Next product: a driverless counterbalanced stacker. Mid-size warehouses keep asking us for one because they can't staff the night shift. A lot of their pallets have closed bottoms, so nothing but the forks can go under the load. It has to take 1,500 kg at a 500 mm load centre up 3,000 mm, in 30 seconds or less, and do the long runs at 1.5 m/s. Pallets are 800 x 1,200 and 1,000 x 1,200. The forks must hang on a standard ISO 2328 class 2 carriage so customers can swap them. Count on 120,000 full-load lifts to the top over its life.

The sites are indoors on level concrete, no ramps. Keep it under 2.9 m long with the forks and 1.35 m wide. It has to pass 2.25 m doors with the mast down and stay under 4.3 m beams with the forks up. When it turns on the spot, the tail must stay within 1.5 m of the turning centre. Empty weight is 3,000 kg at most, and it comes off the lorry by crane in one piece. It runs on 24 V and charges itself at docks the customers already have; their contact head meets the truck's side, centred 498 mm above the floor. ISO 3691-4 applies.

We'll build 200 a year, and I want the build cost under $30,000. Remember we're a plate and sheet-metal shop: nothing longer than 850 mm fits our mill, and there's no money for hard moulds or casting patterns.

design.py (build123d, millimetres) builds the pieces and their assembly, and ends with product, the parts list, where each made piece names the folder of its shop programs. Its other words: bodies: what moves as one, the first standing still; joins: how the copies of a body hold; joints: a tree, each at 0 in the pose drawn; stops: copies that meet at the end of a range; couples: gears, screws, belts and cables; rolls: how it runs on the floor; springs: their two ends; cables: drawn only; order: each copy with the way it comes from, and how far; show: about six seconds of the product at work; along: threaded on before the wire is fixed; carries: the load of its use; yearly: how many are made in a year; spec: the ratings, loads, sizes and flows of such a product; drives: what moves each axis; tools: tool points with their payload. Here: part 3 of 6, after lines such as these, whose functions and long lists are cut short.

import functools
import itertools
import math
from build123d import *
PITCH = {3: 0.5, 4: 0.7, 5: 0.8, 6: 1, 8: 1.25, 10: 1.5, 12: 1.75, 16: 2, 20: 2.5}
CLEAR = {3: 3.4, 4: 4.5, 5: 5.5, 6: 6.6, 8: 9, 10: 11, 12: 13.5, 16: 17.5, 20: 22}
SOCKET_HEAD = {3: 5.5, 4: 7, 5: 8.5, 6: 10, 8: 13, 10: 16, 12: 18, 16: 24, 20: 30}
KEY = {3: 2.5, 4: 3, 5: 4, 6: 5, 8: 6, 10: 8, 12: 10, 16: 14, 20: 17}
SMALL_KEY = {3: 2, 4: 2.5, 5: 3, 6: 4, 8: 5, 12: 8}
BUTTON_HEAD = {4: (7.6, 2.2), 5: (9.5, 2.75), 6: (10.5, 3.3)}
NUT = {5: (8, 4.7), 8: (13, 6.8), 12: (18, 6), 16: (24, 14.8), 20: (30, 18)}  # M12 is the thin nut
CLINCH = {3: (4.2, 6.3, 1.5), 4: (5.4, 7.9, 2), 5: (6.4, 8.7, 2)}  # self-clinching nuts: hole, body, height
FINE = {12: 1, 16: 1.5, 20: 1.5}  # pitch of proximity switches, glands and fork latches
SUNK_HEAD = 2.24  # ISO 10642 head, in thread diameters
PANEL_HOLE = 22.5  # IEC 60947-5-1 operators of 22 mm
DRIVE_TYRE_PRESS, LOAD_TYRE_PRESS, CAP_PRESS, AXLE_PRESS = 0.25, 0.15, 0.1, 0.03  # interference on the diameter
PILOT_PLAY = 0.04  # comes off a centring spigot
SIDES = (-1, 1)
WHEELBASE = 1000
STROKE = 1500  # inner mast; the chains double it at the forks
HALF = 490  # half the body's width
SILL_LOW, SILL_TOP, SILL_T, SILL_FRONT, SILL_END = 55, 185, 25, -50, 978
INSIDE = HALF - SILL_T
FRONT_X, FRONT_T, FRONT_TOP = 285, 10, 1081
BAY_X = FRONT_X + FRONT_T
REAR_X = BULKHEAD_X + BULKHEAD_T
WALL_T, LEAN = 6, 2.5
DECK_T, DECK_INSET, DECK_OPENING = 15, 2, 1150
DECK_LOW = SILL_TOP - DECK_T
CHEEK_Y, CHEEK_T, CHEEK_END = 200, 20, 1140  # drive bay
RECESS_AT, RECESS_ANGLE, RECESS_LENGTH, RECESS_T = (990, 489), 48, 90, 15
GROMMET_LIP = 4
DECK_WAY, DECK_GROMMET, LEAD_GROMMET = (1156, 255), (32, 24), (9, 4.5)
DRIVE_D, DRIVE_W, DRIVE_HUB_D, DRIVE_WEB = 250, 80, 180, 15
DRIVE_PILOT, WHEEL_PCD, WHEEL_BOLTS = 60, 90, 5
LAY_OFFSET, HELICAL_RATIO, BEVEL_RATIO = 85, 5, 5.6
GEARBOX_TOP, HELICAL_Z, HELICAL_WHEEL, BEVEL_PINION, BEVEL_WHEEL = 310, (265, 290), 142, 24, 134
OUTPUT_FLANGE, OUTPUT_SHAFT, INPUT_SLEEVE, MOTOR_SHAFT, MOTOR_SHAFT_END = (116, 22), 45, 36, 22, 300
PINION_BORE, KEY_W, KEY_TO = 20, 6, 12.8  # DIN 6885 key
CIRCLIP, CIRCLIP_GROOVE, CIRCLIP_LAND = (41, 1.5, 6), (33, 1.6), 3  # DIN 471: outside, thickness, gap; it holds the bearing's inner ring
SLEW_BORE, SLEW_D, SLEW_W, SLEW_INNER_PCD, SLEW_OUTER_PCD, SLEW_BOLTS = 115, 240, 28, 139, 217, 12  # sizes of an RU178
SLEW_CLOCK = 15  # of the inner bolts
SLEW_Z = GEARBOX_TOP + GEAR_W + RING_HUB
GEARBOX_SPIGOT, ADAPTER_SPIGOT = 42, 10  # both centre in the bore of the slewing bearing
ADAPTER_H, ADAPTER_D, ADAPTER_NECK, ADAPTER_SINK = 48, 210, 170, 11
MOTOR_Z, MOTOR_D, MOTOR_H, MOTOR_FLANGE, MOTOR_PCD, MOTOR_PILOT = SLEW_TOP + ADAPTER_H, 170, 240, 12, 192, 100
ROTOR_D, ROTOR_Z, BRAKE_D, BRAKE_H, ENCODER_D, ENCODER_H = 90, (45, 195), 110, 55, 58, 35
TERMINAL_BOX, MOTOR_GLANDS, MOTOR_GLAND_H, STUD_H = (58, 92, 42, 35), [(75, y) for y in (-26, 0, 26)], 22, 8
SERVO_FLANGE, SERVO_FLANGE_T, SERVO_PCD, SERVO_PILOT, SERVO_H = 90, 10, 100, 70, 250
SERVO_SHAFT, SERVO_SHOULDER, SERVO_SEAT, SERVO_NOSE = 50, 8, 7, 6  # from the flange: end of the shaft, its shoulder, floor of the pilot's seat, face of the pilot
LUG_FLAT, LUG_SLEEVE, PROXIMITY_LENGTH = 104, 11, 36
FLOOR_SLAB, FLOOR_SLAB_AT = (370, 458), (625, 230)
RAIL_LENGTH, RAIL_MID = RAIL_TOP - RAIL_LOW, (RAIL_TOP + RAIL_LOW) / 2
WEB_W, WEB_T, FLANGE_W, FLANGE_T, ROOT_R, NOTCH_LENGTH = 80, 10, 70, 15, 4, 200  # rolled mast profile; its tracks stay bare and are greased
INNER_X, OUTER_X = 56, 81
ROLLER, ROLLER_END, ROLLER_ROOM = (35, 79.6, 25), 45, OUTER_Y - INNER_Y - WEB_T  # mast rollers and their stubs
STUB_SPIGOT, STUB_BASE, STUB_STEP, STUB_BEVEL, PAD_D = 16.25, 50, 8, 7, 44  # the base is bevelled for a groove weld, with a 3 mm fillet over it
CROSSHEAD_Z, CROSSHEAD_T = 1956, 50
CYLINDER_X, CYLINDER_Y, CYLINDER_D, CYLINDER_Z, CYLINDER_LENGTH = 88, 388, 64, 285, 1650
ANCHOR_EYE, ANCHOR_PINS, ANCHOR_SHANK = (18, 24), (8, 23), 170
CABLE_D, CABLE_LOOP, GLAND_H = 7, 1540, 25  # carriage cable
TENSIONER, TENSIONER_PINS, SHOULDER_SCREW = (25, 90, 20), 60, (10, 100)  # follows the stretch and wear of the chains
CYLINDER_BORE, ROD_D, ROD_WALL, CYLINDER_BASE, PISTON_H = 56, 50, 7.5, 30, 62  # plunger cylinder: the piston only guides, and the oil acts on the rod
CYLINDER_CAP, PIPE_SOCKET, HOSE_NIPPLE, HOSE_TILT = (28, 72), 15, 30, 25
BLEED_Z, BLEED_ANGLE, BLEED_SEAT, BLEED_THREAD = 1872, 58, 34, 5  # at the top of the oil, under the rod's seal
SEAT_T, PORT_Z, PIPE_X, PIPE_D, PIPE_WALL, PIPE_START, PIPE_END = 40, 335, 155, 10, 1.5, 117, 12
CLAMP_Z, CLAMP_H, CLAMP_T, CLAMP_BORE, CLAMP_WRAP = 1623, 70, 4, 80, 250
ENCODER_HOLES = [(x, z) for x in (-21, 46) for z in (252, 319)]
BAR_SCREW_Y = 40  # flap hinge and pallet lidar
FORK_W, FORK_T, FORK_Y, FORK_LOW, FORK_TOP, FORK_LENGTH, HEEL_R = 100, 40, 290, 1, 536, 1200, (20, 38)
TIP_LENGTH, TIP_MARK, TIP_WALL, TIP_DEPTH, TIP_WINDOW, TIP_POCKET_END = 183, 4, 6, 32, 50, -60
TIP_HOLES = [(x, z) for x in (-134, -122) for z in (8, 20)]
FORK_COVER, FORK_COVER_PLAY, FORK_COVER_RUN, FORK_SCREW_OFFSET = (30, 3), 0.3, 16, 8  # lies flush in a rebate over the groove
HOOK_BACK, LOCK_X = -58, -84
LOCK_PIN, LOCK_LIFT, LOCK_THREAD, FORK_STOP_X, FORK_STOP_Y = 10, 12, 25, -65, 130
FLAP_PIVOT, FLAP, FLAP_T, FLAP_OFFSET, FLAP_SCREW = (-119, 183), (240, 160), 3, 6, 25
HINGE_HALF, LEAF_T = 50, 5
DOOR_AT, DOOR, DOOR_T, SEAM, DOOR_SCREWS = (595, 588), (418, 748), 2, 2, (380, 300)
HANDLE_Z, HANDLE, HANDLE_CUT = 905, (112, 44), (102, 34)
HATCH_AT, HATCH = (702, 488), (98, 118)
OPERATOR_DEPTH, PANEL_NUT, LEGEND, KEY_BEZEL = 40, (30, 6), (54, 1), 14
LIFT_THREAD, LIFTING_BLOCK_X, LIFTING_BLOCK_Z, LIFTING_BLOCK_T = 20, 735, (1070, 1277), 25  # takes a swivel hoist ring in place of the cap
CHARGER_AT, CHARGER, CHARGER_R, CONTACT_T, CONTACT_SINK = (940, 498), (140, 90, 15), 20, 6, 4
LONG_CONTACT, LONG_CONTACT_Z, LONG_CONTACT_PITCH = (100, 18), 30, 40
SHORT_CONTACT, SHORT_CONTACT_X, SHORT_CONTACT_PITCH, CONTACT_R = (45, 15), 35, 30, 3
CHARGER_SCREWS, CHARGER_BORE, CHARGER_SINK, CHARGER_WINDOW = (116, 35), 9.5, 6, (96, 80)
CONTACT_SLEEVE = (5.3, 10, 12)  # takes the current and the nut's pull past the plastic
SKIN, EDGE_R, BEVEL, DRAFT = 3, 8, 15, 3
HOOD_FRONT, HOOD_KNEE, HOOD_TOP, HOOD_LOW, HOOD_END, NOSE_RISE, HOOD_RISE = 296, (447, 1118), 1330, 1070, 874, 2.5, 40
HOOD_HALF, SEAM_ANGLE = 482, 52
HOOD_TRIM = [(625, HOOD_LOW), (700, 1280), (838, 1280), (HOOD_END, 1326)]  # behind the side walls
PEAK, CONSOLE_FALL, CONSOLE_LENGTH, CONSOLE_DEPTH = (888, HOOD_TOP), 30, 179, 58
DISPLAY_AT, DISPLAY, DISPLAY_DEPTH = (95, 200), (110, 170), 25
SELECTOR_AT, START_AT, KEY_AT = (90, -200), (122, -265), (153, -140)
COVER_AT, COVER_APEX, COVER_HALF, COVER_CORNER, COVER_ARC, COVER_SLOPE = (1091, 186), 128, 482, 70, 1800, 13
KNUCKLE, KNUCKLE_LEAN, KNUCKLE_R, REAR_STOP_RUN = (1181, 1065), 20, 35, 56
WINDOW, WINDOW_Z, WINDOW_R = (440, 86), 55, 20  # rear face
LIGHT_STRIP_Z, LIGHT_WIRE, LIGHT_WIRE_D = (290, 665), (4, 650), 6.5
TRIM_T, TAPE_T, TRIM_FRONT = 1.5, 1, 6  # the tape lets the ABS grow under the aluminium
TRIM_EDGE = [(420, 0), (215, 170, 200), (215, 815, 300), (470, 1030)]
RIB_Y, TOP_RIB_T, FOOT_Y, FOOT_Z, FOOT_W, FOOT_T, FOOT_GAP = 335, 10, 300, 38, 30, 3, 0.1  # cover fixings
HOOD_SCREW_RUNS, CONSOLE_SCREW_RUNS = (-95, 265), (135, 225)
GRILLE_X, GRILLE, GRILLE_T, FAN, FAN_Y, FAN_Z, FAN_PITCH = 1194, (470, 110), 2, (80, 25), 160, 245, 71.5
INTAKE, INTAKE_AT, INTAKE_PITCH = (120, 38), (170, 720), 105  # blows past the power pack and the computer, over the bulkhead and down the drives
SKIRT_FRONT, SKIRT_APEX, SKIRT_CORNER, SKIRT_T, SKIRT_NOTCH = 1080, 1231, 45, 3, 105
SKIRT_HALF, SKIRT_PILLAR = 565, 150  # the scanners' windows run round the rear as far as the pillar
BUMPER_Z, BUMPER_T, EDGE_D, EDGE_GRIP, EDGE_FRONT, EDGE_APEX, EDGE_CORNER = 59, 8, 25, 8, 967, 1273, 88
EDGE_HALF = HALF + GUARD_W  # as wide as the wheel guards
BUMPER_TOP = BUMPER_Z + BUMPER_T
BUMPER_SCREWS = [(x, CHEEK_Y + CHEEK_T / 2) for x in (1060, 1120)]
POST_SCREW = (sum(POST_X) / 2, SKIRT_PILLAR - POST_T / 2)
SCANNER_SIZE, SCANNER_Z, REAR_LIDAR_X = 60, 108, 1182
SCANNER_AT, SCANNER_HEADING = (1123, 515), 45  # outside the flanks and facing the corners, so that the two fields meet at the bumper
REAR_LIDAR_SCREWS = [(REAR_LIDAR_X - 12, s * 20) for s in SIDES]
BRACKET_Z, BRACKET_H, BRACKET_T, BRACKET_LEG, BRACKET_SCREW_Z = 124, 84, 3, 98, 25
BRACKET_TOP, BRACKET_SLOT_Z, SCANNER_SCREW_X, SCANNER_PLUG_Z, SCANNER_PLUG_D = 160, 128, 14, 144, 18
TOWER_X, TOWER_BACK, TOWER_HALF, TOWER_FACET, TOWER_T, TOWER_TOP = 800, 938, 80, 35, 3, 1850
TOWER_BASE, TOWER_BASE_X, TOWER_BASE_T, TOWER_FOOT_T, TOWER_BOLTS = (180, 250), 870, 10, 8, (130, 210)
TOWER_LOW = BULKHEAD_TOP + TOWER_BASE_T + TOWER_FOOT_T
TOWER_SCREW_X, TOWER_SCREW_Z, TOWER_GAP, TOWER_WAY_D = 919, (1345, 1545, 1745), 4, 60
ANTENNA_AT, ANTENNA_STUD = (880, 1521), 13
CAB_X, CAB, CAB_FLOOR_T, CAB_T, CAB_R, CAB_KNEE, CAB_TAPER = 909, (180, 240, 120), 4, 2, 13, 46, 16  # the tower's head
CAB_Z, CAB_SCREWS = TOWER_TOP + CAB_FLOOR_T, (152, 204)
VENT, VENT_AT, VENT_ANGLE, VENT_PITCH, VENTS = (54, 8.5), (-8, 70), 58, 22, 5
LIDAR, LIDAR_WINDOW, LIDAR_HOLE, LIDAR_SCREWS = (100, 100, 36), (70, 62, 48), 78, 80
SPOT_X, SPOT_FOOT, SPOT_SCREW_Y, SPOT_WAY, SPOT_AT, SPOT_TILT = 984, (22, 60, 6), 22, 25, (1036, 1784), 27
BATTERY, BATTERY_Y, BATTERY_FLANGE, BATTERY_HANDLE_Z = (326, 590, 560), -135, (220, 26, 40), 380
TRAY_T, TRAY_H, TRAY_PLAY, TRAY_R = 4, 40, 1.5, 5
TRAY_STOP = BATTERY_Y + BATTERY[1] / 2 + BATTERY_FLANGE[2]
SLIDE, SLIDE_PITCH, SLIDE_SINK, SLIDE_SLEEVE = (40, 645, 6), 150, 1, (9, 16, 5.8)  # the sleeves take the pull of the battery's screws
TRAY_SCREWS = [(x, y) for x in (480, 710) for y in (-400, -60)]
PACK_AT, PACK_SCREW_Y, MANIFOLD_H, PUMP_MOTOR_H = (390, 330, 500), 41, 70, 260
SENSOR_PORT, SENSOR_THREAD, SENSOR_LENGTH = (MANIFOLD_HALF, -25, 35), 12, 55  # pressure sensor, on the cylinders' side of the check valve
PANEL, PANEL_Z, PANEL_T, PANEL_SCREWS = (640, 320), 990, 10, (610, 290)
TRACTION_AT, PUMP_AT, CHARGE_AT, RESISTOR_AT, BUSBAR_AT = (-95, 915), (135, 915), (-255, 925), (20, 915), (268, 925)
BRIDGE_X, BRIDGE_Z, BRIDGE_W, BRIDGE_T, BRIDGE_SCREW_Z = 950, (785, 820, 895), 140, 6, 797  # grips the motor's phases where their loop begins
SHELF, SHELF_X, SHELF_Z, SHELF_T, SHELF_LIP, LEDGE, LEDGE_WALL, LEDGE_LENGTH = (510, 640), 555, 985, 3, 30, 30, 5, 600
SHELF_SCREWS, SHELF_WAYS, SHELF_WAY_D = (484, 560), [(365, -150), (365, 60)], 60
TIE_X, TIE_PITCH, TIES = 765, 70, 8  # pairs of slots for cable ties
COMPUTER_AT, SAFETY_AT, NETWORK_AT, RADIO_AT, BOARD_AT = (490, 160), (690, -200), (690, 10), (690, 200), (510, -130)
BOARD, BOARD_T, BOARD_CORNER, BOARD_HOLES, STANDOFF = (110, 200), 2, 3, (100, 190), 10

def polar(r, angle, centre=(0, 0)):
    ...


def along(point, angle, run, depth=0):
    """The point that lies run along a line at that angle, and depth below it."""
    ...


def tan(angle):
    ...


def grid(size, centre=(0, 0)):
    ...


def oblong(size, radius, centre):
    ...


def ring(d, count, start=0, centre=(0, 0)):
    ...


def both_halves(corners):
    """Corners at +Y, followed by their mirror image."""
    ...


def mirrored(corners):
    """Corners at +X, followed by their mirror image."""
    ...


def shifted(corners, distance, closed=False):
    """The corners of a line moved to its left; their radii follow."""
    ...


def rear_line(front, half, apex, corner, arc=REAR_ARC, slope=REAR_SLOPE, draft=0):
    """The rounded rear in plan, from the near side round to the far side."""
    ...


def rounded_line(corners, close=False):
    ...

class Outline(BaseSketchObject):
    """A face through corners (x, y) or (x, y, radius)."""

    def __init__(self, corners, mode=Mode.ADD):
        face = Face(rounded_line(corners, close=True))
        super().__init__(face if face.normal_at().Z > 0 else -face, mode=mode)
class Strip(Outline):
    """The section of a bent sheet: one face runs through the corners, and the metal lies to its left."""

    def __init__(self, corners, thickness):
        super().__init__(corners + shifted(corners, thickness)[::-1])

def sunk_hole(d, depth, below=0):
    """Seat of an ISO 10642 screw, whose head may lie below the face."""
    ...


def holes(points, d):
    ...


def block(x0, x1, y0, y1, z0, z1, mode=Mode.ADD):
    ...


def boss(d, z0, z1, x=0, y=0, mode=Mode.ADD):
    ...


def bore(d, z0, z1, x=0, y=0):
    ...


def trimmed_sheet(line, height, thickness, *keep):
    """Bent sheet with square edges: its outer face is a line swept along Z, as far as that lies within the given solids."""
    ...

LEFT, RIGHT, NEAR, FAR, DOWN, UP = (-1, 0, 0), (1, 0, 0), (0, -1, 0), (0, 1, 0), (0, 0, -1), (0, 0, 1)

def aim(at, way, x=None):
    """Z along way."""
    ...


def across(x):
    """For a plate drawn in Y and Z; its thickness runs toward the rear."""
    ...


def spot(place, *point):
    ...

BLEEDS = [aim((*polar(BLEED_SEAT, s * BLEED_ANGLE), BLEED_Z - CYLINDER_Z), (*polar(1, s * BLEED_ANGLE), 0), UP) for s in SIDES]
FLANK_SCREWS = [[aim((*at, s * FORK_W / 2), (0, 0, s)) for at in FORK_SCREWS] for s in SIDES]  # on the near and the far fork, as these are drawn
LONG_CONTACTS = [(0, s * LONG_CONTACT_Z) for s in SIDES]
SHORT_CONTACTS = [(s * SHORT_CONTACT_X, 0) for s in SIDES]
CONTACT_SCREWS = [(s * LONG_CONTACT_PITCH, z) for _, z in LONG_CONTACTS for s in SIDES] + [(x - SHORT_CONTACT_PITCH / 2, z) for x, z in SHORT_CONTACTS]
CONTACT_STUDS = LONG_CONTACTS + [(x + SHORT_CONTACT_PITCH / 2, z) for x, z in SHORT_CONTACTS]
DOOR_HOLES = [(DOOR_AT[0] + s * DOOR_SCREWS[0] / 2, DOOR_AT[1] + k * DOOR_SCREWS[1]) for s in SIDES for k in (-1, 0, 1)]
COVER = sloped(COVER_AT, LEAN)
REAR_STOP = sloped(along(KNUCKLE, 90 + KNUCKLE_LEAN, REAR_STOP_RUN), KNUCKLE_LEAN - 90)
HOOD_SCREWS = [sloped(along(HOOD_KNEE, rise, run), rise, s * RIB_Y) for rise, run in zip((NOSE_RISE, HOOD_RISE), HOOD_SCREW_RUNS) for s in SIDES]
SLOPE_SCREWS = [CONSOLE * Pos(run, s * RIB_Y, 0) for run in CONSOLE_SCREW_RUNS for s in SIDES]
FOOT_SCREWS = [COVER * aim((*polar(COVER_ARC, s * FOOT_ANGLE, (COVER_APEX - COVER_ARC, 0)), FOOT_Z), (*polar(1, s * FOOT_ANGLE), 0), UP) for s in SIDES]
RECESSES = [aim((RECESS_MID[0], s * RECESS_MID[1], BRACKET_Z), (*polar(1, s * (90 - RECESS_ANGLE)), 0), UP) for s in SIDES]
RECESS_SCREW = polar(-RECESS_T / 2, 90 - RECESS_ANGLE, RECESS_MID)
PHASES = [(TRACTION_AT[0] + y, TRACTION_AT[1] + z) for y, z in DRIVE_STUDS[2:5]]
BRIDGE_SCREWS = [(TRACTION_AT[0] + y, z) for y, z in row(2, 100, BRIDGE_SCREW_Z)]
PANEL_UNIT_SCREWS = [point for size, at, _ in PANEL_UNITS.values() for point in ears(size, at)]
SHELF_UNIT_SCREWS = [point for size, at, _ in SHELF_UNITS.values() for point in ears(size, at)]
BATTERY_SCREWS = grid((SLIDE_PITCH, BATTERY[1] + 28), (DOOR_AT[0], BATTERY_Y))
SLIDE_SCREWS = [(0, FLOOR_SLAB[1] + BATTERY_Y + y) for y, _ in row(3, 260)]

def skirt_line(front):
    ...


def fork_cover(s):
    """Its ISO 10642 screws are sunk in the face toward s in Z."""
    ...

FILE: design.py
def make_far_fork_cover():
    return fork_cover(1)


def make_pallet_flap():
    with BuildPart() as p:
        with BuildSketch():
            with Locations((0, -FLAP[1] / 2)):
                RectangleRounded(*FLAP, 8)
                with GridLocations(90, 50, 2, 2):
                    SlotOverall(60, 8, mode=Mode.SUBTRACT)
            holes([(s * BAR_SCREW_Y, -FLAP_SCREW) for s in SIDES], CLEAR[4])
        extrude(amount=FLAP_T)
    return p.part


# ---- Doors and charging plate

def make_service_door(hatch=False):
    with BuildPart() as p:
        with BuildSketch():
            with Locations(DOOR_AT):
                RectangleRounded(DOOR[0] - 2 * SEAM, DOOR[1] - 2 * SEAM, 3)
            with Locations((DOOR_AT[0], HANDLE_Z)):
                Rectangle(*HANDLE_CUT, mode=Mode.SUBTRACT)
            holes(DOOR_HOLES, CLEAR[6])
            if hatch:
                with Locations(HATCH_AT):
                    RectangleRounded(*HATCH, 4, mode=Mode.SUBTRACT)
        extrude(amount=DOOR_T)
    return p.part


def make_battery_door():
    return make_service_door(hatch=True)


def make_hatch():
    with BuildPart() as p:
        with BuildSketch():
            RectangleRounded(HATCH[0] - 2 * SEAM, HATCH[1] - 2 * SEAM, 3)
            with Locations((SEAM - HATCH[0] / 2, 0)):
                SlotOverall(26, 15, mode=Mode.SUBTRACT)  # finger notch
        extrude(amount=DOOR_T)
    return p.part


def make_charging_block():
    with BuildPart() as p:
        with BuildSketch():
            RectangleRounded(*CHARGER[:2], CHARGER_R)
        extrude(amount=CHARGER[2])
        with BuildSketch(Plane.XY.offset(CHARGER[2])):
            for size, places in ((LONG_CONTACT, LONG_CONTACTS), (SHORT_CONTACT, SHORT_CONTACTS)):
                with Locations(*places):
                    RectangleRounded(size[0] + 0.4, size[1] + 0.4, CONTACT_R + 0.2)
        extrude(amount=-CONTACT_SINK, mode=Mode.SUBTRACT)
        with Locations(*CONTACT_SCREWS):
            Hole(4 / 2)
        with Locations(*CONTACT_STUDS):
            Hole(CONTACT_SLEEVE[1] / 2 + 0.25)
        with Locations(*[(*at, CHARGER[2]) for at in grid(CHARGER_SCREWS)]):
            CounterBoreHole(CLEAR[5] / 2, CHARGER_BORE / 2, CHARGER_SINK)
    return p.part


def contact(size, screws):
    with BuildPart() as p:
        with BuildSketch():
            RectangleRounded(*size, CONTACT_R)
        extrude(amount=CONTACT_T)
        for x, d in screws:
            with Locations((x, 0, CONTACT_T)):
                sunk_hole(d, CONTACT_T)
    return p.part


def make_power_contact():
    return contact(LONG_CONTACT, [(-LONG_CONTACT_PITCH, 4), (0, 5), (LONG_CONTACT_PITCH, 4)])


def make_pilot_contact():
    return contact(SHORT_CONTACT, [(-SHORT_CONTACT_PITCH / 2, 4), (SHORT_CONTACT_PITCH / 2, 5)])


# ---- Formed covers: each is the skin between two offsets of one core

def drafted_sides(half, low, top):
    """Corners of the core's section, which is half wide outside at height low."""
    return mirrored([(half - EDGE_R - (z - low) * tan(DRAFT), z) for z in (low - 40, top + 10)])


@functools.cache
def hood_form(depth):
    low, back = HOOD_LOW - 30, HOOD_END + 30
    nose = (HOOD_FRONT + 2, HOOD_KNEE[1] - (HOOD_KNEE[0] - HOOD_FRONT - 2) * tan(NOSE_RISE))
    crest = (HOOD_KNEE[0] + (HOOD_TOP - HOOD_KNEE[1]) / tan(HOOD_RISE), HOOD_TOP)
    with BuildPart() as p:
        with BuildSketch(Plane.XZ):
            Outline(shifted([(HOOD_FRONT - 2, low), (back + 15, low), (back, HOOD_TOP), crest, (*HOOD_KNEE, 12), nose], EDGE_R, closed=True))
        extrude(amount=HALF, both=True)
        with BuildSketch(Plane.YZ):
            Outline(drafted_sides(HOOD_HALF, HOOD_LOW, HOOD_TOP))
        extrude(amount=WHEELBASE, mode=Mode.INTERSECT)
        chamfer([e for e in p.edges() if e.bounding_box().min.Z > HOOD_LOW and (abs(e.center().Y) > RIB_Y or e.center().X < nose[0] + 15)], BEVEL)
        offset(amount=EDGE_R - depth, kind=Kind.ARC)
    return p.part


def tower_opening(front, back):
    return both_halves([(front, TOWER_HALF - TOWER_FACET + TOWER_GAP / 2, 8), (front + TOWER_FACET + 2, TOWER_HALF + TOWER_GAP, 8), (back, TOWER_HALF + TOWER_GAP)])


def make_hood():
    with BuildPart() as p:
        add(hood_form(0))
        add(hood_form(SKIN), mode=Mode.SUBTRACT)
        with BuildSketch(Plane.XZ):
            Outline([(FRONT_X, HOOD_LOW), HOOD_TRIM[0], (*HOOD_TRIM[1], 10), *HOOD_TRIM[2:], (HOOD_END, HOOD_TOP + 10), (FRONT_X, HOOD_TOP + 10)])
        extrude(amount=HALF, both=True, mode=Mode.INTERSECT)
        with BuildSketch(Plane.XY.offset(HOOD_TOP)):
            Outline(tower_opening(TOWER_X - TOWER_GAP, HOOD_END + 20))
        extrude(amount=2 * SKIN, both=True, mode=Mode.SUBTRACT)
        with Locations(*HOOD_SCREWS):
            Hole(CLEAR[5] / 2, 2 * SKIN)
    return p.part


@functools.cache
def console_form(depth):
    low = -CONSOLE_DEPTH - 30
    with BuildPart() as p:
        with BuildSketch(Plane.XZ):
            Outline(shifted([(low / tan(SEAM_ANGLE + CONSOLE_FALL), low), (CONSOLE_LENGTH - low * tan(CONSOLE_FALL + LEAN), low), (CONSOLE_LENGTH, 0), (0, 0)], EDGE_R, closed=True))
        extrude(amount=HALF, both=True)
        with BuildSketch(Plane.YZ):
            Outline(drafted_sides(HOOD_HALF, -CONSOLE_DEPTH, 0))
        extrude(amount=HALF, both=True, mode=Mode.INTERSECT)
        chamfer([e for e in p.edges() if abs(e.center().Y) > RIB_Y and (e.center().Z > -2 * EDGE_R or e.center().X < 2 * EDGE_R)], BEVEL - 3)
        offset(amount=EDGE_R - depth, kind=Kind.ARC)
    return p.part


DISPLAY_OPENING = oblong((DISPLAY[0] - 12, DISPLAY[1] - 12), 8, DISPLAY_AT)
CONSOLE_NOTCH = both_halves([(-30, TOWER_HALF + TOWER_GAP), ((TOWER_BACK + 2 * TOWER_GAP - PEAK[0]) / math.cos(math.radians(CONSOLE_FALL)), TOWER_HALF + TOWER_GAP, 9)])


def make_console():
    with BuildPart() as p:
        add(console_form(0))
        add(console_form(SKIN), mode=Mode.SUBTRACT)
        split(bisect_by=Plane.XY.offset(-CONSOLE_DEPTH))
        with BuildSketch():
            Outline(CONSOLE_NOTCH)
            Outline(DISPLAY_OPENING)
        extrude(amount=CONSOLE_DEPTH + 1, both=True, mode=Mode.SUBTRACT)
        with Locations(SELECTOR_AT, START_AT, KEY_AT):
            Hole(PANEL_HOLE / 2, 2 * SKIN)
        with Locations(*[(CONSOLE_SCREW_RUNS[0], s * RIB_Y) for s in SIDES]):
            Hole(CLEAR[5] / 2, 2 * SKIN)
    return p.part


def cover_line(front, inset):
    return shifted(rear_line(front, COVER_HALF, COVER_APEX, COVER_CORNER, COVER_ARC, COVER_SLOPE, DRAFT), inset)


def cover_profile(inset):
    """Knuckle and top slope of the rear cover, in its own leaning frame."""
    own = lambda point: spot(COVER.inverse(), point[0], 0, point[1])[::2]
    shoulder = Axis((*KNUCKLE, 0), (*polar(1, 90 + KNUCKLE_LEAN), 0)).intersect(Axis((*PEAK, 0), (*polar(1, -CONSOLE_FALL), 0)))
    rim = [own(polar(-60, 90 + KNUCKLE_LEAN, KNUCKLE)), (*own(tuple(shoulder)), KNUCKLE_R), own(polar(100, -CONSOLE_FALL, PEAK))]
    return shifted([(rim[-1][0], -28), (rim[0][0], -12), *rim], inset, closed=True)


@functools.cache
def cover_form(depth):
    with BuildPart() as p:
        with BuildSketch(Plane.XY.offset(-30)):
            Outline(cover_line(-55, EDGE_R))
        extrude(amount=HOOD_TOP)
        with BuildSketch(Plane.XZ):
            Outline(cover_profile(EDGE_R))
        extrude(amount=HALF, both=True, mode=Mode.INTERSECT)
        offset(amount=EDGE_R - depth, kind=Kind.ARC)
    return p.part


WINDOW_OUTLINE = oblong(WINDOW, WINDOW_R, (0, WINDOW_Z))


def make_rear_cover():
    own = COVER.inverse()
    with BuildPart() as p:
        add(cover_form(0))
        add(cover_form(SKIN), mode=Mode.SUBTRACT)
        block(0, 2 * COVER_APEX, -HALF, HALF, 0, HOOD_TOP, Mode.INTERSECT)
        with BuildSketch(Plane.YZ):
            Outline(WINDOW_OUTLINE)
        extrude(amount=2 * COVER_APEX, mode=Mode.SUBTRACT)
        with Locations(own * REAR_STOP):
            Hole(PANEL_HOLE / 2, 2 * SKIN)
        with Locations(*[own * place for place in SLOPE_SCREWS[2:] + FOOT_SCREWS]):
            Hole(CLEAR[5] / 2, 2 * SKIN)
        with Locations(aim((COVER_APEX, *LIGHT_WIRE), RIGHT)):
            Hole(LIGHT_WIRE_D / 2, 2 * SKIN)
    return p.part


def corner_panel(s, outside=TAPE_T + TRIM_T, thickness=TRIM_T):
    with BuildPart() as below:
        with BuildSketch(Plane.XZ):
            Outline(cover_profile(EDGE_R - 2))
        extrude(amount=HALF, both=True)
    with BuildPart() as beside:
        with BuildSketch(Plane.YZ):
            Outline([(s * c[0], *c[1:]) for c in [(HALF, 0), *TRIM_EDGE, (TRIM_EDGE[-1][0], HOOD_TOP), (HALF, HOOD_TOP)]])
        extrude(amount=2 * COVER_APEX)
    with BuildPart() as p:
        add(trimmed_sheet(rounded_line(cover_line(TRIM_FRONT, -outside)), HOOD_TOP, thickness, below.part, beside.part))
    return p.part


def make_near_corner():
    return corner_panel(-1)


def make_far_corner():
    return corner_panel(1)


# ---- Bumper and scanners

def edge_line(front, inset):
    return shifted(rear_line(front, EDGE_HALF, EDGE_APEX, EDGE_CORNER), inset)


def make_bumper_plate():
    front = SILL_END + 2
    with BuildPart() as p:
        with BuildSketch():
            Outline(edge_line(front, EDGE_D - EDGE_GRIP) + both_halves([(front, 400, 20), (1035, 300, 40), (1035, CHEEK_Y - 15, 10), (1165, CHEEK_Y - 15, 110)]))
        extrude(amount=BUMPER_T)
        with Locations(*[aim((x, s * y, 0), DOWN) for x, y in BUMPER_SCREWS + [RECESS_SCREW, POST_SCREW] for s in SIDES]):
            sunk_hole(8, BUMPER_T)
    return p.part


def make_skirt():
    with BuildPart() as p:
        with BuildSketch():
            Strip(skirt_line(SKIRT_FRONT), SKIRT_T)
        extrude(amount=DECK_LOW - BUMPER_TOP)
        for s in SIDES:  # windows of the corner scanners
            block(SILL_END, SKIRT_APEX, *sorted((s * SKIRT_PILLAR, s * EDGE_HALF)), 0, SKIRT_NOTCH - BUMPER_TOP, Mode.SUBTRACT)
        with BuildSketch(Plane.YZ.offset(DECK_OPENING)):  # window of the rear lidar
            with Locations((0, SCANNER_Z - BUMPER_TOP - 14)):
                Rectangle(200, 30)
        extrude(amount=SKIRT_APEX, mode=Mode.SUBTRACT)
    return p.part


def make_far_bracket():
    """The arm passes above the plane in which the scanner looks."""
    arm = lambda run: along(SCANNER_AT, SCANNER_HEADING, run, SCANNER_SIZE / 2 + BRACKET_T)
    leg = lambda run: polar(run, -RECESS_ANGLE, RECESS_AT)
    knee = Axis((*RECESS_AT, 0), (*polar(1, -RECESS_ANGLE), 0)).intersect(Axis((*arm(0), 0), (*polar(1, SCANNER_HEADING), 0)))
    inward = (*polar(1, SCANNER_HEADING + 90), 0)
    with BuildPart() as p:
        with BuildSketch(Plane.XY.offset(SCANNER_Z)):
            Strip([leg(5), (knee.X, knee.Y, 2 * BRACKET_T), arm(SCANNER_SCREW_X + 8)], BRACKET_T)
        extrude(amount=BRACKET_TOP - SCANNER_Z)
        with BuildSketch(Plane.XY.offset(BRACKET_Z)):
            Strip([leg(5), leg(BRACKET_LEG)], BRACKET_T)
        extrude(amount=BRACKET_H / 2, both=True)
        with BuildSketch(Plane(RECESSES[1])):
            with GridLocations(2 * BRACKET_SCREW_Z, 0, 2, 1):
                SlotOverall(26, CLEAR[6], rotation=90)
        extrude(amount=BRACKET_T, mode=Mode.SUBTRACT)
        with BuildSketch(Plane((*polar(18, SCANNER_HEADING, (knee.X, knee.Y)), BRACKET_SLOT_Z), UP, inward)):
            SlotOverall(14, 4)
        with BuildSketch(Plane((*arm(0), 0), UP, inward)):
            with Locations(*[(BRACKET_Z, s * SCANNER_SCREW_X) for s in SIDES]):
                Circle(CLEAR[4] / 2)
            with Locations((SCANNER_PLUG_Z, 0)):
                Circle(SCANNER_PLUG_D / 2)
        extrude(amount=BRACKET_T, mode=Mode.SUBTRACT)
    return p.part


def make_near_bracket():
    with BuildPart() as p:
        add(make_far_bracket())
        mirror(about=Plane.XZ, mode=Mode.REPLACE)
    return p.part


# ---- Tower

def make_tower_foot():
    with BuildPart() as p:
        with BuildSketch():
            RectangleRounded(*TOWER_BASE, 10)
            holes([(0, 0)], TOWER_WAY_D)
            holes(grid(TOWER_BOLTS), CLEAR[8])
        extrude(amount=TOWER_FOOT_T)
    return p.part


def make_tower_column():
    r = 2 * TOWER_T
    with BuildPart() as p:
        with BuildSketch():
            Strip(both_halves([(TOWER_BACK - 10, TOWER_HALF), (TOWER_X + TOWER_FACET, TOWER_HALF, r), (TOWER_X, TOWER_HALF - TOWER_FACET, r)]), TOWER_T)
        extrude(amount=TOWER_TOP - TOWER_LOW)
        with Locations(*[aim((TOWER_SCREW_X, 0, z - TOWER_LOW), FAR) for z in TOWER_SCREW_Z]):
            Hole(CLEAR[4] / 2)
        with Locations(aim((ANTENNA_AT[0], 0, ANTENNA_AT[1] - TOWER_LOW), FAR)):
            Hole(CLEAR[8] / 2)
    return p.part


def make_tower_back():
    with BuildPart() as p:
        with BuildSketch(Plane.XY.offset(1)):
            Strip(both_halves([(TOWER_SCREW_X - 12, TOWER_T - TOWER_HALF), (TOWER_BACK, TOWER_T - TOWER_HALF, 3 * TOWER_T)]), TOWER_T)
        extrude(amount=TOWER_TOP - TOWER_LOW - 2)
        with Locations(*[aim((TOWER_SCREW_X, 0, z - TOWER_LOW), FAR) for z in TOWER_SCREW_Z]):
            Hole(CLINCH[4][0] / 2)
    return p.part


def make_head_floor():
    front, nose = -CAB[0] / 2, TOWER_X - CAB_X
    with BuildPart() as p:
        with BuildSketch():
            Outline(both_halves([(nose, TOWER_HALF - TOWER_FACET), (front, TOWER_HALF - TOWER_FACET + front - nose), (front, CAB[1] / 2), (-front, CAB[1] / 2)]))
            holes([(TOWER_BASE_X - CAB_X, 0)], TOWER_WAY_D)
            holes(grid(CAB_SCREWS) + [(SPOT_X - CAB_X, s * SPOT_SCREW_Y) for s in SIDES], CLEAR[4])
            holes([(SPOT_X - CAB_X - SPOT_WAY, 0)], LEAD_GROMMET[0])
        extrude(amount=CAB_FLOOR_T)
    return p.part


def make_head_cover():
    """Drawn lying: Z runs along the truck, Y is up."""
    length, half, high = CAB[0] / 2, CAB[1] / 2, CAB[2]
    edge = [(length, 0), (length, CAB_KNEE), (length - CAB_TAPER, high), (length - CAB_TAPER, high + 5)]
    with BuildPart() as profile:
        with BuildSketch(Plane((0, 0, length), UP, LEFT)):
            Outline(mirrored(edge))
        extrude(amount=CAB[1], both=True)
    with BuildPart() as p:
        add(trimmed_sheet(rounded_line([(half, 0), (half, high, CAB_R + CAB_T), (-half, high, CAB_R + CAB_T), (-half, 0)]), CAB[0], CAB_T, profile.part))
        with BuildSketch(Plane((0, 0, length), UP, LEFT)):
            with Locations(VENT_AT), GridLocations(VENT_PITCH, 0, VENTS, 1):
                SlotOverall(*VENT, rotation=VENT_ANGLE)
        extrude(amount=CAB[1], both=True, mode=Mode.SUBTRACT)
        with Locations(aim((0, high, length), FAR)):
            Hole(LIDAR_HOLE / 2, 2 * CAB_T)
            with GridLocations(LIDAR_SCREWS, LIDAR_SCREWS, 2, 2):
                Hole(CLEAR[4] / 2, 2 * CAB_T)
    return p.part


def make_head_end():
    length, rise = CAB[0] / 2, CAB[2] - CAB_R - CAB_T - CAB_KNEE - 2
    with BuildPart() as p:
        with BuildSketch(Plane.XZ):
            Strip([(length - 26, 0), (length, 0, 2 * CAB_T), (length, CAB_KNEE, 2 * CAB_T), (length - rise * CAB_TAPER / (CAB[2] - CAB_KNEE), CAB_KNEE + rise)], CAB_T)
        extrude(amount=CAB[1] / 2 - CAB_T, both=True)
        with Locations(*grid(CAB_SCREWS)[2:]):
            Hole(CLINCH[4][0] / 2, 2 * CAB_T)
        with Locations(*[(SPOT_X - CAB_X, s * SPOT_SCREW_Y) for s in SIDES]):
            Hole(CLEAR[10] / 2, 2 * CAB_T)  # clears the heads of the spotlight's screws
    return p.part


# ---- Trays and the interface board

def make_battery_tray():
    """A channel whose far end is folded up as the battery's stop."""
    half, r, stop = BATTERY[0] / 2 + TRAY_T + TRAY_PLAY, TRAY_R + TRAY_T, FLOOR_SLAB[1] + TRAY_STOP + TRAY_T
    with BuildPart() as p:
        block(-half, half, 0, stop, 0, TRAY_H)
        fillet(p.edges().group_by(Axis.Z)[0].sort_by(Axis.Y)[1:], r)
        offset(amount=-TRAY_T, openings=[p.faces().sort_by(Axis.Z)[-1], p.faces().sort_by(Axis.Y)[0]])
        for s in SIDES:  # corners, which relieve the bends
            block(*sorted((s * BATTERY_FLANGE[0] / 2, s * half)), stop - r - TRAY_T, stop, 0, TRAY_H, Mode.SUBTRACT)
        with Locations(*[(x - DOOR_AT[0], y + FLOOR_SLAB[1], TRAY_T) for x, y in TRAY_SCREWS]):
            sunk_hole(4, TRAY_T)
        with Locations(*[(x - DOOR_AT[0], y + FLOOR_SLAB[1]) for x, y in BATTERY_SCREWS]):
            Hole(CLEAR[8] / 2)
        with Locations(*[(s * SLIDE_PITCH / 2, y) for s in SIDES for _, y in SLIDE_SCREWS]):
            Hole(4 / 2)
    return p.part


def make_slide_strip():
    with BuildPart() as p:
        Box(*SLIDE, align=(Align.CENTER, Align.MIN, Align.MIN))
        with Locations(*[(0, y + FLOOR_SLAB[1]) for _, y in BATTERY_SCREWS[:2]]):
            Hole(SLIDE_SLEEVE[1] / 2 + 0.25)
        with Locations(*[(*at, SLIDE[2]) for at in SLIDE_SCREWS]):
            sunk_hole(4, SLIDE[2], SLIDE_SINK)
    return p.part


def make_cable_bridge():
    low, web, top = BRIDGE_Z
    r, face = 2 * BRIDGE_T, REAR_X + BRIDGE_T
    with BuildPart() as p:
        with BuildSketch(Plane.XZ.offset(-TRACTION_AT[0])):
            Strip([(face, low), (face, web - BRIDGE_T, r - BRIDGE_T), (BRIDGE_X, web - BRIDGE_T, r), (BRIDGE_X, top)], BRIDGE_T)
        extrude(amount=BRIDGE_W / 2, both=True)
        with Locations(*[across(face) * Pos(*at) for at in BRIDGE_SCREWS]):
            Hole(CLEAR[6] / 2, BRIDGE_T + 1)
        with Locations(*[across(BRIDGE_X) * Pos(*at) for at in PHASES]):
            Hole(20 / 2, BRIDGE_T + 1)
    return p.part


def make_power_panel():
    with BuildPart() as p:
        with BuildSketch():
            with Locations((0, PANEL_Z)):
                RectangleRounded(*PANEL, 8)
            holes(grid(PANEL_SCREWS, (0, PANEL_Z)), CLEAR[6])
            holes(PANEL_UNIT_SCREWS, 5)
        extrude(amount=PANEL_T)
    return p.part


def make_shelf():
    half, r = SHELF[1] / 2, 2 * SHELF_T
    with BuildPart() as p:
        with BuildSketch(Plane.YZ.offset(SHELF_X)):
            Strip([(half, -SHELF_LIP), (half, 0, r), (-half, 0, r), (-half, -SHELF_LIP)], SHELF_T)
        extrude(amount=SHELF[0] / 2, both=True)
        with Locations(*grid(SHELF_SCREWS, (SHELF_X, 0))):
            Hole(CLEAR[5] / 2)
        with Locations(*SHELF_UNIT_SCREWS):
            Hole(CLINCH[5][0] / 2)
        with Locations(*grid(BOARD_HOLES, BOARD_AT)):
            Hole(CLINCH[3][0] / 2)
        with Locations(*SHELF_WAYS):
            Hole(SHELF_WAY_D / 2)
        with BuildSketch():
            with Locations((TIE_X, 0)), GridLocations(16, TIE_PITCH, 2, TIES):
                SlotOverall(12, 4, rotation=90)
        extrude(amount=-SHELF_T, mode=Mode.SUBTRACT)
    return p.part


def make_interface_board():
    with BuildPart() as p:
        with BuildSketch():
            RectangleRounded(*BOARD, BOARD_CORNER)
            holes(grid(BOARD_HOLES), 3.2)
        extrude(amount=BOARD_T)
    return p.part


# ---- Standard parts

def revolved(section, mode=Mode.ADD):
    add(Solid.revolve(Plane.XZ * Face(rounded_line(section, close=True)), 360, Axis.Z), mode=mode)


def hexagon(flats, z0, z1, mode=Mode.ADD):
    add(Solid.extrude(Face(Wire.make_polygon([(*at, z0) for at in ring(flats / math.cos(math.radians(30)), 6)])), (0, 0, z1 - z0)), mode=mode)


def stem(d, start, end, mode=Mode.ADD):
    run = Vector(end) - Vector(start)
    add(Solid.make_cylinder(d / 2, run.length, Plane(start, z_dir=run)), mode=mode)


def shank(d, length):
    return [(0, -length), (d / 2 - 0.6, -length), (d / 2, 0.6 - length)]


def cap_screw(d, length):
    head = SOCKET_HEAD[d] / 2
    with BuildPart() as p:
        revolved(shank(d, length) + [(d / 2, 0), (head, 0), (head, 0.9 * d), (head - 0.1 * d, d), (0, d)])
        hexagon(KEY[d], 0.45 * d, d, Mode.SUBTRACT)
    return p.part


def button_screw(d, length):
    head, high = BUTTON_HEAD[d]
    with BuildPart() as p:
        revolved(shank(d, length) + [(d / 2, 0), (head / 2, 0), (head / 2, 0.15 * high), (0.4 * head, 0.7 * high, d / 2), (0.4 * d, high), (0, high)])
        hexagon(SMALL_KEY[d], 0.3 * high, high, Mode.SUBTRACT)
    return p.part


def sunk_screw(d, length):
    head = SUNK_HEAD * d / 2
    with BuildPart() as p:
        revolved(shank(d, length) + [(d / 2, d / 2 - head), (head, 0), (0, 0)])
        hexagon(SMALL_KEY[d], -0.4 * d, 0, Mode.SUBTRACT)
    return p.part


def nut(d):
    with BuildPart() as p:
        hexagon(NUT[d][0], 0, NUT[d][1])
        Hole(d / 2)
    return p.part

def clinch_nut(d):
    hole, body, high = CLINCH[d]
    with BuildPart() as p:
        boss(hole, -0.9, 0)
        boss(body, 0, high)
        Hole(d / 2)
    return p.part


def gland(d, flats, inside):
    with BuildPart() as p:
        neck, dome = d / 2 - 0.4, flats / 2 + 1.1
        revolved([(inside / 2, -8), (d / 2, -8), (d / 2, 0), (neck, 0), (neck, 5.5), (dome, 5.5), (dome, 20), (neck, GLAND_H), (inside / 2, GLAND_H)])
        hexagon(flats, 0, 3.5)
        Hole(inside / 2)
    return p.part


def make_shoulder_screw():
    d, length = SHOULDER_SCREW
    with BuildPart() as p:
        revolved(shank(8, 13) + [(4, 0), (d / 2, 0), (d / 2, length), (8, length), (8, length + 7, 1), (0, length + 7)])
        hexagon(5, length + 3, length + 7, Mode.SUBTRACT)
    return p.part


def tube(inside, outside, length):
    with BuildPart() as p:
        boss(outside, 0, length)
        Hole(inside / 2)
    return p.part


def threaded_rod(d, length):
    with BuildPart() as p:
        boss(d, -length, 0)
    return p.part


def bearing_ring(size, outer):
    """One ring of a sealed bearing with half of its rolling room."""
    d, outside, width = size
    pitch = (d + outside) / 4
    inner, rim = (pitch + 0.05, outside / 2) if outer else (d / 2, pitch - 0.05)
    with BuildPart() as p:
        revolved([(inner, 0, 0.6), (rim, 0, 0.6), (rim, width, 0.6), (inner, width, 0.6)])
    return p.part


def tyre(d, hub, width, press):
    seat = (hub + press - CAP_PRESS) / 2  # the band's bore is nominal when free, and is drawn stretched by its hub
    with BuildPart() as p:
        revolved([(seat, 0), (d / 2, 0, 4), (d / 2, width, 4), (seat, width)])
    return p.part


def grommet(d, inside, wall=FRONT_T):
    r, lip = d / 2, d / 2 + GROMMET_LIP
    with BuildPart() as p:
        revolved([(inside / 2, -2), (lip, -2), (lip, 0), (r, 0), (r, wall), (r + 1.5, wall), (r, wall + 2), (inside / 2, wall + 2)])
    return p.part


# ---- Bought units

def female(d, depth, *places, pitch=None):
    return [{"male": False, "d": d, "pitch": pitch or PITCH[d], "from": spot(place), "to": spot(place, 0, 0, -depth)} for place in places]


def male(d, start, end, pitch=None):
    return [{"male": True, "d": d, "pitch": pitch or PITCH[d], "from": (0, 0, start), "to": (0, 0, end)}]


THREADS = {
    "Gearbox case": female(8, 22, *[Pos(*at, GEARBOX_TOP) for at in ring(SLEW_INNER_PCD, SLEW_BOLTS, SLEW_CLOCK)]),
    "Gearbox output": female(12, OUTPUT_FLANGE[1], *[aim((*at, DRIVE_W / 2), DOWN) for at in ring(WHEEL_PCD, WHEEL_BOLTS)]),
    "Slewing outer ring": female(8, SLEW_W, *[Pos(*at, SLEW_W) for at in ring(SLEW_OUTER_PCD, SLEW_BOLTS)]),
    "Steering shaft": female(6, 22, aim((0, 0, -SERVO_SHAFT), DOWN)),
    "Proximity switch": male(12, 0, -PROXIMITY_LENGTH, FINE[12]),
    "Cylinder barrel": female(12, 24, aim((0, 0, 0), DOWN)) + female(8, BLEED_THREAD + 2, *BLEEDS, pitch=1),
    "Bleed screw": male(8, 0, -BLEED_THREAD, 1),
    "Shoulder screw": male(8, 0, -13),
    "Phase gland": male(20, 0, -8, FINE[20]),
    "Pressure sensor": male(14, 0, -SENSOR_THREAD, 1.5),
    "Cylinder rod": female(12, 24, Pos(0, 0, CROSSHEAD_Z - CYLINDER_Z)),
    "Chain anchor": male(16, -4, -ANCHOR_SHANK),
    "Height encoder": female(3, 10, *[aim((x, -INSIDE, z), NEAR) for x, z in ENCODER_HOLES]),
    **{name: female(16, LOCK_THREAD + 2, aim((LOCK_X, FORK_TOP, 0), FAR), pitch=FINE[16]) + female(4, 10, *[place * Pos(0, 0, -FORK_COVER[1]) for place in screws])
       for name, screws in zip(("Near fork", "Far fork"), FLANK_SCREWS)},
    "Eye cap": male(LIFT_THREAD, -WALL_T, -WALL_T - LIFT_THREAD),
    "Fork lock": male(16, 0, -LOCK_THREAD, FINE[16]),
    "Fork sensor": female(3, 9, *[aim((x, TIP_WALL - FORK_W / 2, z), NEAR) for x, z in TIP_HOLES]),
    "Flap leaf": female(4, LEAF_T, *[aim((-FLAP_OFFSET, s * BAR_SCREW_Y, -FLAP_SCREW), LEFT) for s in SIDES]),
    "Power pack": female(10, 20, *[aim((BAY_X - PACK_AT[0], s * PACK_SCREW_Y, MANIFOLD_H / 2), LEFT) for s in SIDES])
                  + female(14, SENSOR_THREAD + 2, aim(SENSOR_PORT, RIGHT), pitch=1.5),
    "Corner scanner": female(4, 10, *[aim((x, y, BRACKET_Z - SCANNER_Z), (0, y, 0), RIGHT) for x, y in grid((2 * SCANNER_SCREW_X, SCANNER_SIZE))]),
    "Rear lidar": female(4, 14, *[Pos(x - REAR_LIDAR_X, y, DECK_LOW - SCANNER_Z) for x, y in REAR_LIDAR_SCREWS]),
    "Navigation lidar": female(4, 12, *[Pos(*at) for at in grid((LIDAR_SCREWS, LIDAR_SCREWS))]),
    "Spotlight": female(4, SPOT_FOOT[2], *[Pos(0, s * SPOT_SCREW_Y) for s in SIDES]),
    "Antenna": male(8, 0, -ANTENNA_STUD),
    "Panel nut": female(22, PANEL_NUT[1], Pos(0, 0, PANEL_NUT[1]), pitch=1),
    "Standoff": male(3, 0, -6) + female(3, 7, Pos(0, 0, STANDOFF)),
    **dict.fromkeys(("Fan", "Speaker"), female(4, 14, *[aim((*at, 0), DOWN) for at in grid((FAN_PITCH, FAN_PITCH))])),
    "Intake fan": female(4, 14, *[aim((*at, 0), DOWN) for at in grid((INTAKE_PITCH, INTAKE_PITCH))]),
    **dict.fromkeys(("Stop button", "Side lamp", "Mode selector", "Start button", "Key switch"), male(22, 0, -18, pitch=1)),
}


def tap(name):
    for thread in THREADS[name]:
        if not thread["male"]:
            stem(thread["d"], thread["from"], thread["to"], Mode.SUBTRACT)


def make_gearbox_case():
    """Helical stage under the motor, bevel stage beside the wheel."""
    axle, (low, top), bevel = DRIVE_D / 2, HELICAL_Z, LAY_OFFSET + BEVEL_PINION / 2
    wheel_side = DRIVE_W / 2 + 8
    with BuildPart() as p:
        boss(ADAPTER_NECK, DRIVE_D + 4, GEARBOX_TOP)
        boss(SLEW_BORE - PILOT_PLAY, GEARBOX_TOP, GEARBOX_TOP + GEARBOX_SPIGOT)
        chamfer(p.edges().group_by(Axis.Z)[-1], 1)
        boss(HELICAL_WHEEL + 14, DRIVE_D + 4, top + 10, y=LAY_OFFSET)
        boss(2 * (LAY_OFFSET - wheel_side), axle, low, y=LAY_OFFSET)
        stem(BEVEL_WHEEL + 18, (0, wheel_side, axle), (0, bevel + 19, axle))
        stem(BEVEL_WHEEL - 22, (0, bevel, axle), (0, bevel + 31, axle))
        bore(HELICAL_WHEEL + 2, low - 0.1, top + 0.1, y=LAY_OFFSET)
        bore(BEVEL_PINION + 1.1, axle + OUTPUT_SHAFT / 2 + 10, low, y=LAY_OFFSET)
        bore(INPUT_SLEEVE + 0.1, low - 0.1, GEARBOX_TOP + GEARBOX_SPIGOT)
        for d, start, end in ((OUTPUT_FLANGE[0] + 2, wheel_side, DRIVE_W / 2 + OUTPUT_FLANGE[1] + 0.1), (OUTPUT_SHAFT + 0.1, wheel_side, bevel + 25), (BEVEL_WHEEL + 2, bevel + 0.9, bevel + 11.1)):
            stem(d, (0, start, axle), (0, end, axle), Mode.SUBTRACT)
        tap("Gearbox case")
    return p.part


def make_gearbox_output():
    face, bevel = DRIVE_W / 2, LAY_OFFSET + BEVEL_PINION / 2
    with BuildPart() as p:
        boss(DRIVE_PILOT - 0.1, face - 8, face)
        boss(OUTPUT_FLANGE[0], face, face + OUTPUT_FLANGE[1])
        boss(OUTPUT_SHAFT, face, bevel + 24)
        boss(BEVEL_WHEEL, bevel + 1, bevel + 11)
        tap("Gearbox output")
    return p.part


def make_gearbox_lay_shaft():
    with BuildPart() as p:
        boss(HELICAL_WHEEL, *HELICAL_Z)
        boss(BEVEL_PINION + 1, DRIVE_D / 2 + OUTPUT_SHAFT / 2 + 20, HELICAL_Z[0])
    return p.part


def make_gearbox_input():
    with BuildPart() as p:
        boss(2 * LAY_OFFSET - HELICAL_WHEEL - 1, *HELICAL_Z)
        boss(INPUT_SLEEVE, HELICAL_Z[1] + 1, SLEW_Z)
        boss(MOTOR_SHAFT, *[HELICAL_Z[1] + k for k in (0, 1)])
        bore(MOTOR_SHAFT, MOTOR_SHAFT_END, SLEW_Z)
        block(0, MOTOR_SHAFT / 2 + 2.8, -KEY_W / 2, KEY_W / 2, MOTOR_SHAFT_END, SLEW_Z, Mode.SUBTRACT)
    return p.part


def make_slewing_inner_ring():
    with BuildPart() as p:
        add(bearing_ring((SLEW_BORE, SLEW_D, SLEW_W), outer=False))
        with Locations(*ring(SLEW_INNER_PCD, SLEW_BOLTS, SLEW_CLOCK)):
            Hole(CLEAR[8] / 2)
    return p.part


def make_slewing_outer_ring():
    with BuildPart() as p:
        add(bearing_ring((SLEW_BORE, SLEW_D, SLEW_W), outer=True))
        tap("Slewing outer ring")
    return p.part


def make_traction_stator():
    front, back, half, high = TERMINAL_BOX
    with BuildPart() as p:
        boss(MOTOR_PILOT - PILOT_PLAY, -5, 0)
        boss(ADAPTER_D, 0, MOTOR_FLANGE)
        boss(MOTOR_D, 0, MOTOR_H)
        for z in range(45, MOTOR_H - 35, 20):
            revolved([(MOTOR_D / 2 - 4, z), (MOTOR_D, z), (MOTOR_D, z + 8), (MOTOR_D / 2 - 4, z + 8)], Mode.SUBTRACT)
        block(front, back, -half, half, MOTOR_H - 20, MOTOR_H + high)
        for at in MOTOR_GLANDS:
            boss(22, MOTOR_H + high, MOTOR_H + high + MOTOR_GLAND_H, *at)
        bore(ROTOR_D + 1, ROTOR_Z[0] - 0.1, ROTOR_Z[1] + 0.1)
        bore(MOTOR_SHAFT + 0.1, -5, MOTOR_H)
        with Locations(*ring(MOTOR_PCD, 4, 45)):
            Hole(CLEAR[8] / 2)
    return p.part


def make_traction_rotor():
    end = MOTOR_SHAFT_END - MOTOR_Z
    with BuildPart() as p:
        boss(MOTOR_SHAFT, end + 1, MOTOR_H + BRAKE_H + ENCODER_H - 10)
        block(0, MOTOR_SHAFT / 2 + 2.5, -KEY_W / 2, KEY_W / 2, end + 4, end + 32)
        boss(ROTOR_D, *ROTOR_Z)
        boss(BRAKE_D - 20, MOTOR_H + 8, MOTOR_H + 16)
    return p.part


def make_traction_brake():
    with BuildPart() as p:
        boss(BRAKE_D, 0, BRAKE_H)
        bore(BRAKE_D - 18, 7.8, 16.2)
        Hole(MOTOR_SHAFT / 2 + 1)
    return p.part


def make_traction_encoder():
    with BuildPart() as p:
        boss(ENCODER_D, 0, ENCODER_H)
        bore(MOTOR_SHAFT + 0.2, 0, ENCODER_H - 8)
    return p.part


def make_steering_servo():
    with BuildPart() as p:
        with BuildSketch():
            RectangleRounded(SERVO_FLANGE, SERVO_FLANGE, 8)
            holes(ring(SERVO_PCD, 4, 45), CLEAR[6])
        extrude(amount=SERVO_FLANGE_T)
        boss(SERVO_PILOT - PILOT_PLAY, -SERVO_NOSE, 0)
        boss(SERVO_PILOT + 10, 0, 100)
        block(-30, 30, -30, 30, 100, SERVO_H)
        bore(PINION_BORE + 5.1, -SERVO_NOSE, 40.1)
    return p.part


def make_circlip():
    outside, thickness, gap = CIRCLIP
    with BuildPart() as p:
        add(tube(CIRCLIP_GROOVE[0], outside, thickness))
        block(0, outside, -gap / 2, gap / 2, 0, thickness, Mode.SUBTRACT)
    return p.part


def make_steering_shaft():
    with BuildPart() as p:
        boss(PINION_BORE + 5, -SERVO_SHOULDER, 40)
        boss(PINION_BORE - 0.02, -SERVO_SHAFT, 0)
        block(0, KEY_TO - 0.3, 0.02 - KEY_W / 2, KEY_W / 2 - 0.02, 2 - SERVO_SHAFT, -SERVO_SHOULDER - 4)
        tap("Steering shaft")
    return p.part


def mast_rail(s):
    """Drawn as an outer rail, with its inner side toward -s in Y; the notch makes room for the rail's own roller."""
    track, back, end = WEB_W / 2, WEB_W / 2 + FLANGE_T, RAIL_LENGTH / 2
    quarter = [(track, WEB_T / 2, ROOT_R), (track, FLANGE_W / 2, 2), (back, FLANGE_W / 2, 2)]
    with BuildPart() as p:
        with BuildSketch():
            Outline(mirrored(both_halves(quarter)))
        extrude(amount=end, both=True)
        with BuildSketch(Plane.YZ.offset(-back)):
            Outline([(-s * WEB_T / 2, end), (-s * WEB_T / 2, end - NOTCH_LENGTH, 15), (-s * FLANGE_W, end - NOTCH_LENGTH), (-s * FLANGE_W, end)])
        extrude(amount=FLANGE_T + ROOT_R, mode=Mode.SUBTRACT)
        with Locations(aim((INNER_X - OUTER_X, 0, end - ROLLER_END), FAR)):
            Hole(STUB_SPIGOT / 2)
    return p.part


def make_left_rail():
    return mast_rail(-1)


def make_right_rail():
    return mast_rail(1)


def make_cylinder_barrel():
    port = PORT_Z - CYLINDER_Z
    with BuildPart() as p:
        boss(CYLINDER_D, 0, CYLINDER_LENGTH)
        boss(CYLINDER_D + 4, *CYLINDER_CAP)
        stem(2 * PIPE_D, (0, 0, port), (PIPE_START - CYLINDER_X + PIPE_SOCKET, 0, port))
        for place in BLEEDS:  # one on each side, so that the cylinder fits either hand
            stem(16, spot(place, 0, 0, -6), spot(place))
        bore(CYLINDER_BORE, CYLINDER_BASE, CYLINDER_BASE + PISTON_H + STROKE)
        bore(ROD_D + 0.1, CYLINDER_BASE, CYLINDER_LENGTH)
        stem(PIPE_D, (PIPE_START - CYLINDER_X, 0, port), (CYLINDER_D, 0, port), Mode.SUBTRACT)
        stem(PIPE_D - 2 * PIPE_WALL, (0, 0, port), (CYLINDER_D, 0, port), Mode.SUBTRACT)
        tap("Cylinder barrel")
    return p.part


def make_cylinder_rod():
    with BuildPart() as p:
        with BuildSketch(Plane.XY.offset(CYLINDER_BASE + PISTON_H / 2)):
            Circle(CYLINDER_BORE / 2 - 0.05)
            with PolarLocations(CYLINDER_BORE / 2, 4):  # oil and air pass the piston
                Rectangle(CYLINDER_BORE - ROD_D - 1, 10, mode=Mode.SUBTRACT)
        extrude(amount=PISTON_H / 2)
        boss(ROD_D, CYLINDER_BASE, CROSSHEAD_Z - CYLINDER_Z)
        chamfer(p.edges().group_by(Axis.Z)[0], 5)
        bore(ROD_D - 2 * ROD_WALL, CYLINDER_BASE + 20, CROSSHEAD_Z - CYLINDER_Z - 40)
        tap("Cylinder rod")
    return p.part


def make_bleed_screw():
    with BuildPart() as p:
        boss(8, -BLEED_THREAD, 0)
        hexagon(12, 0, 4)
        boss(7, 4, 6)
        bore(3, 3, 6)
    return p.part


def make_clamp_liner():
    with BuildPart() as p:
        with BuildSketch(Plane.XZ):
            with Locations(((CLAMP_BORE + CYLINDER_D) / 4, 0)):
                Rectangle((CLAMP_BORE - CYLINDER_D) / 2, CLAMP_H)
        revolve(axis=Axis.Z, revolution_arc=CLAMP_WRAP)
    return p.part


def make_oil_cross():
    """Feeds both pipes; the hose comes from below, and a test point stands above."""
    end = PIPE_END + PIPE_SOCKET
    with BuildPart() as p:
        stem(2 * PIPE_D, (0, -end, 0), (0, end, 0))
        stem(14, (0, 0, -HOSE_NIPPLE), (0, 0, 24))
        stem(PIPE_D - 2 * PIPE_WALL, (0, -end, 0), (0, end, 0), Mode.SUBTRACT)
        bore(8, -HOSE_NIPPLE, 0)
        for s in SIDES:
            stem(PIPE_D, (0, s * PIPE_END, 0), (0, s * end, 0), Mode.SUBTRACT)
    return p.part
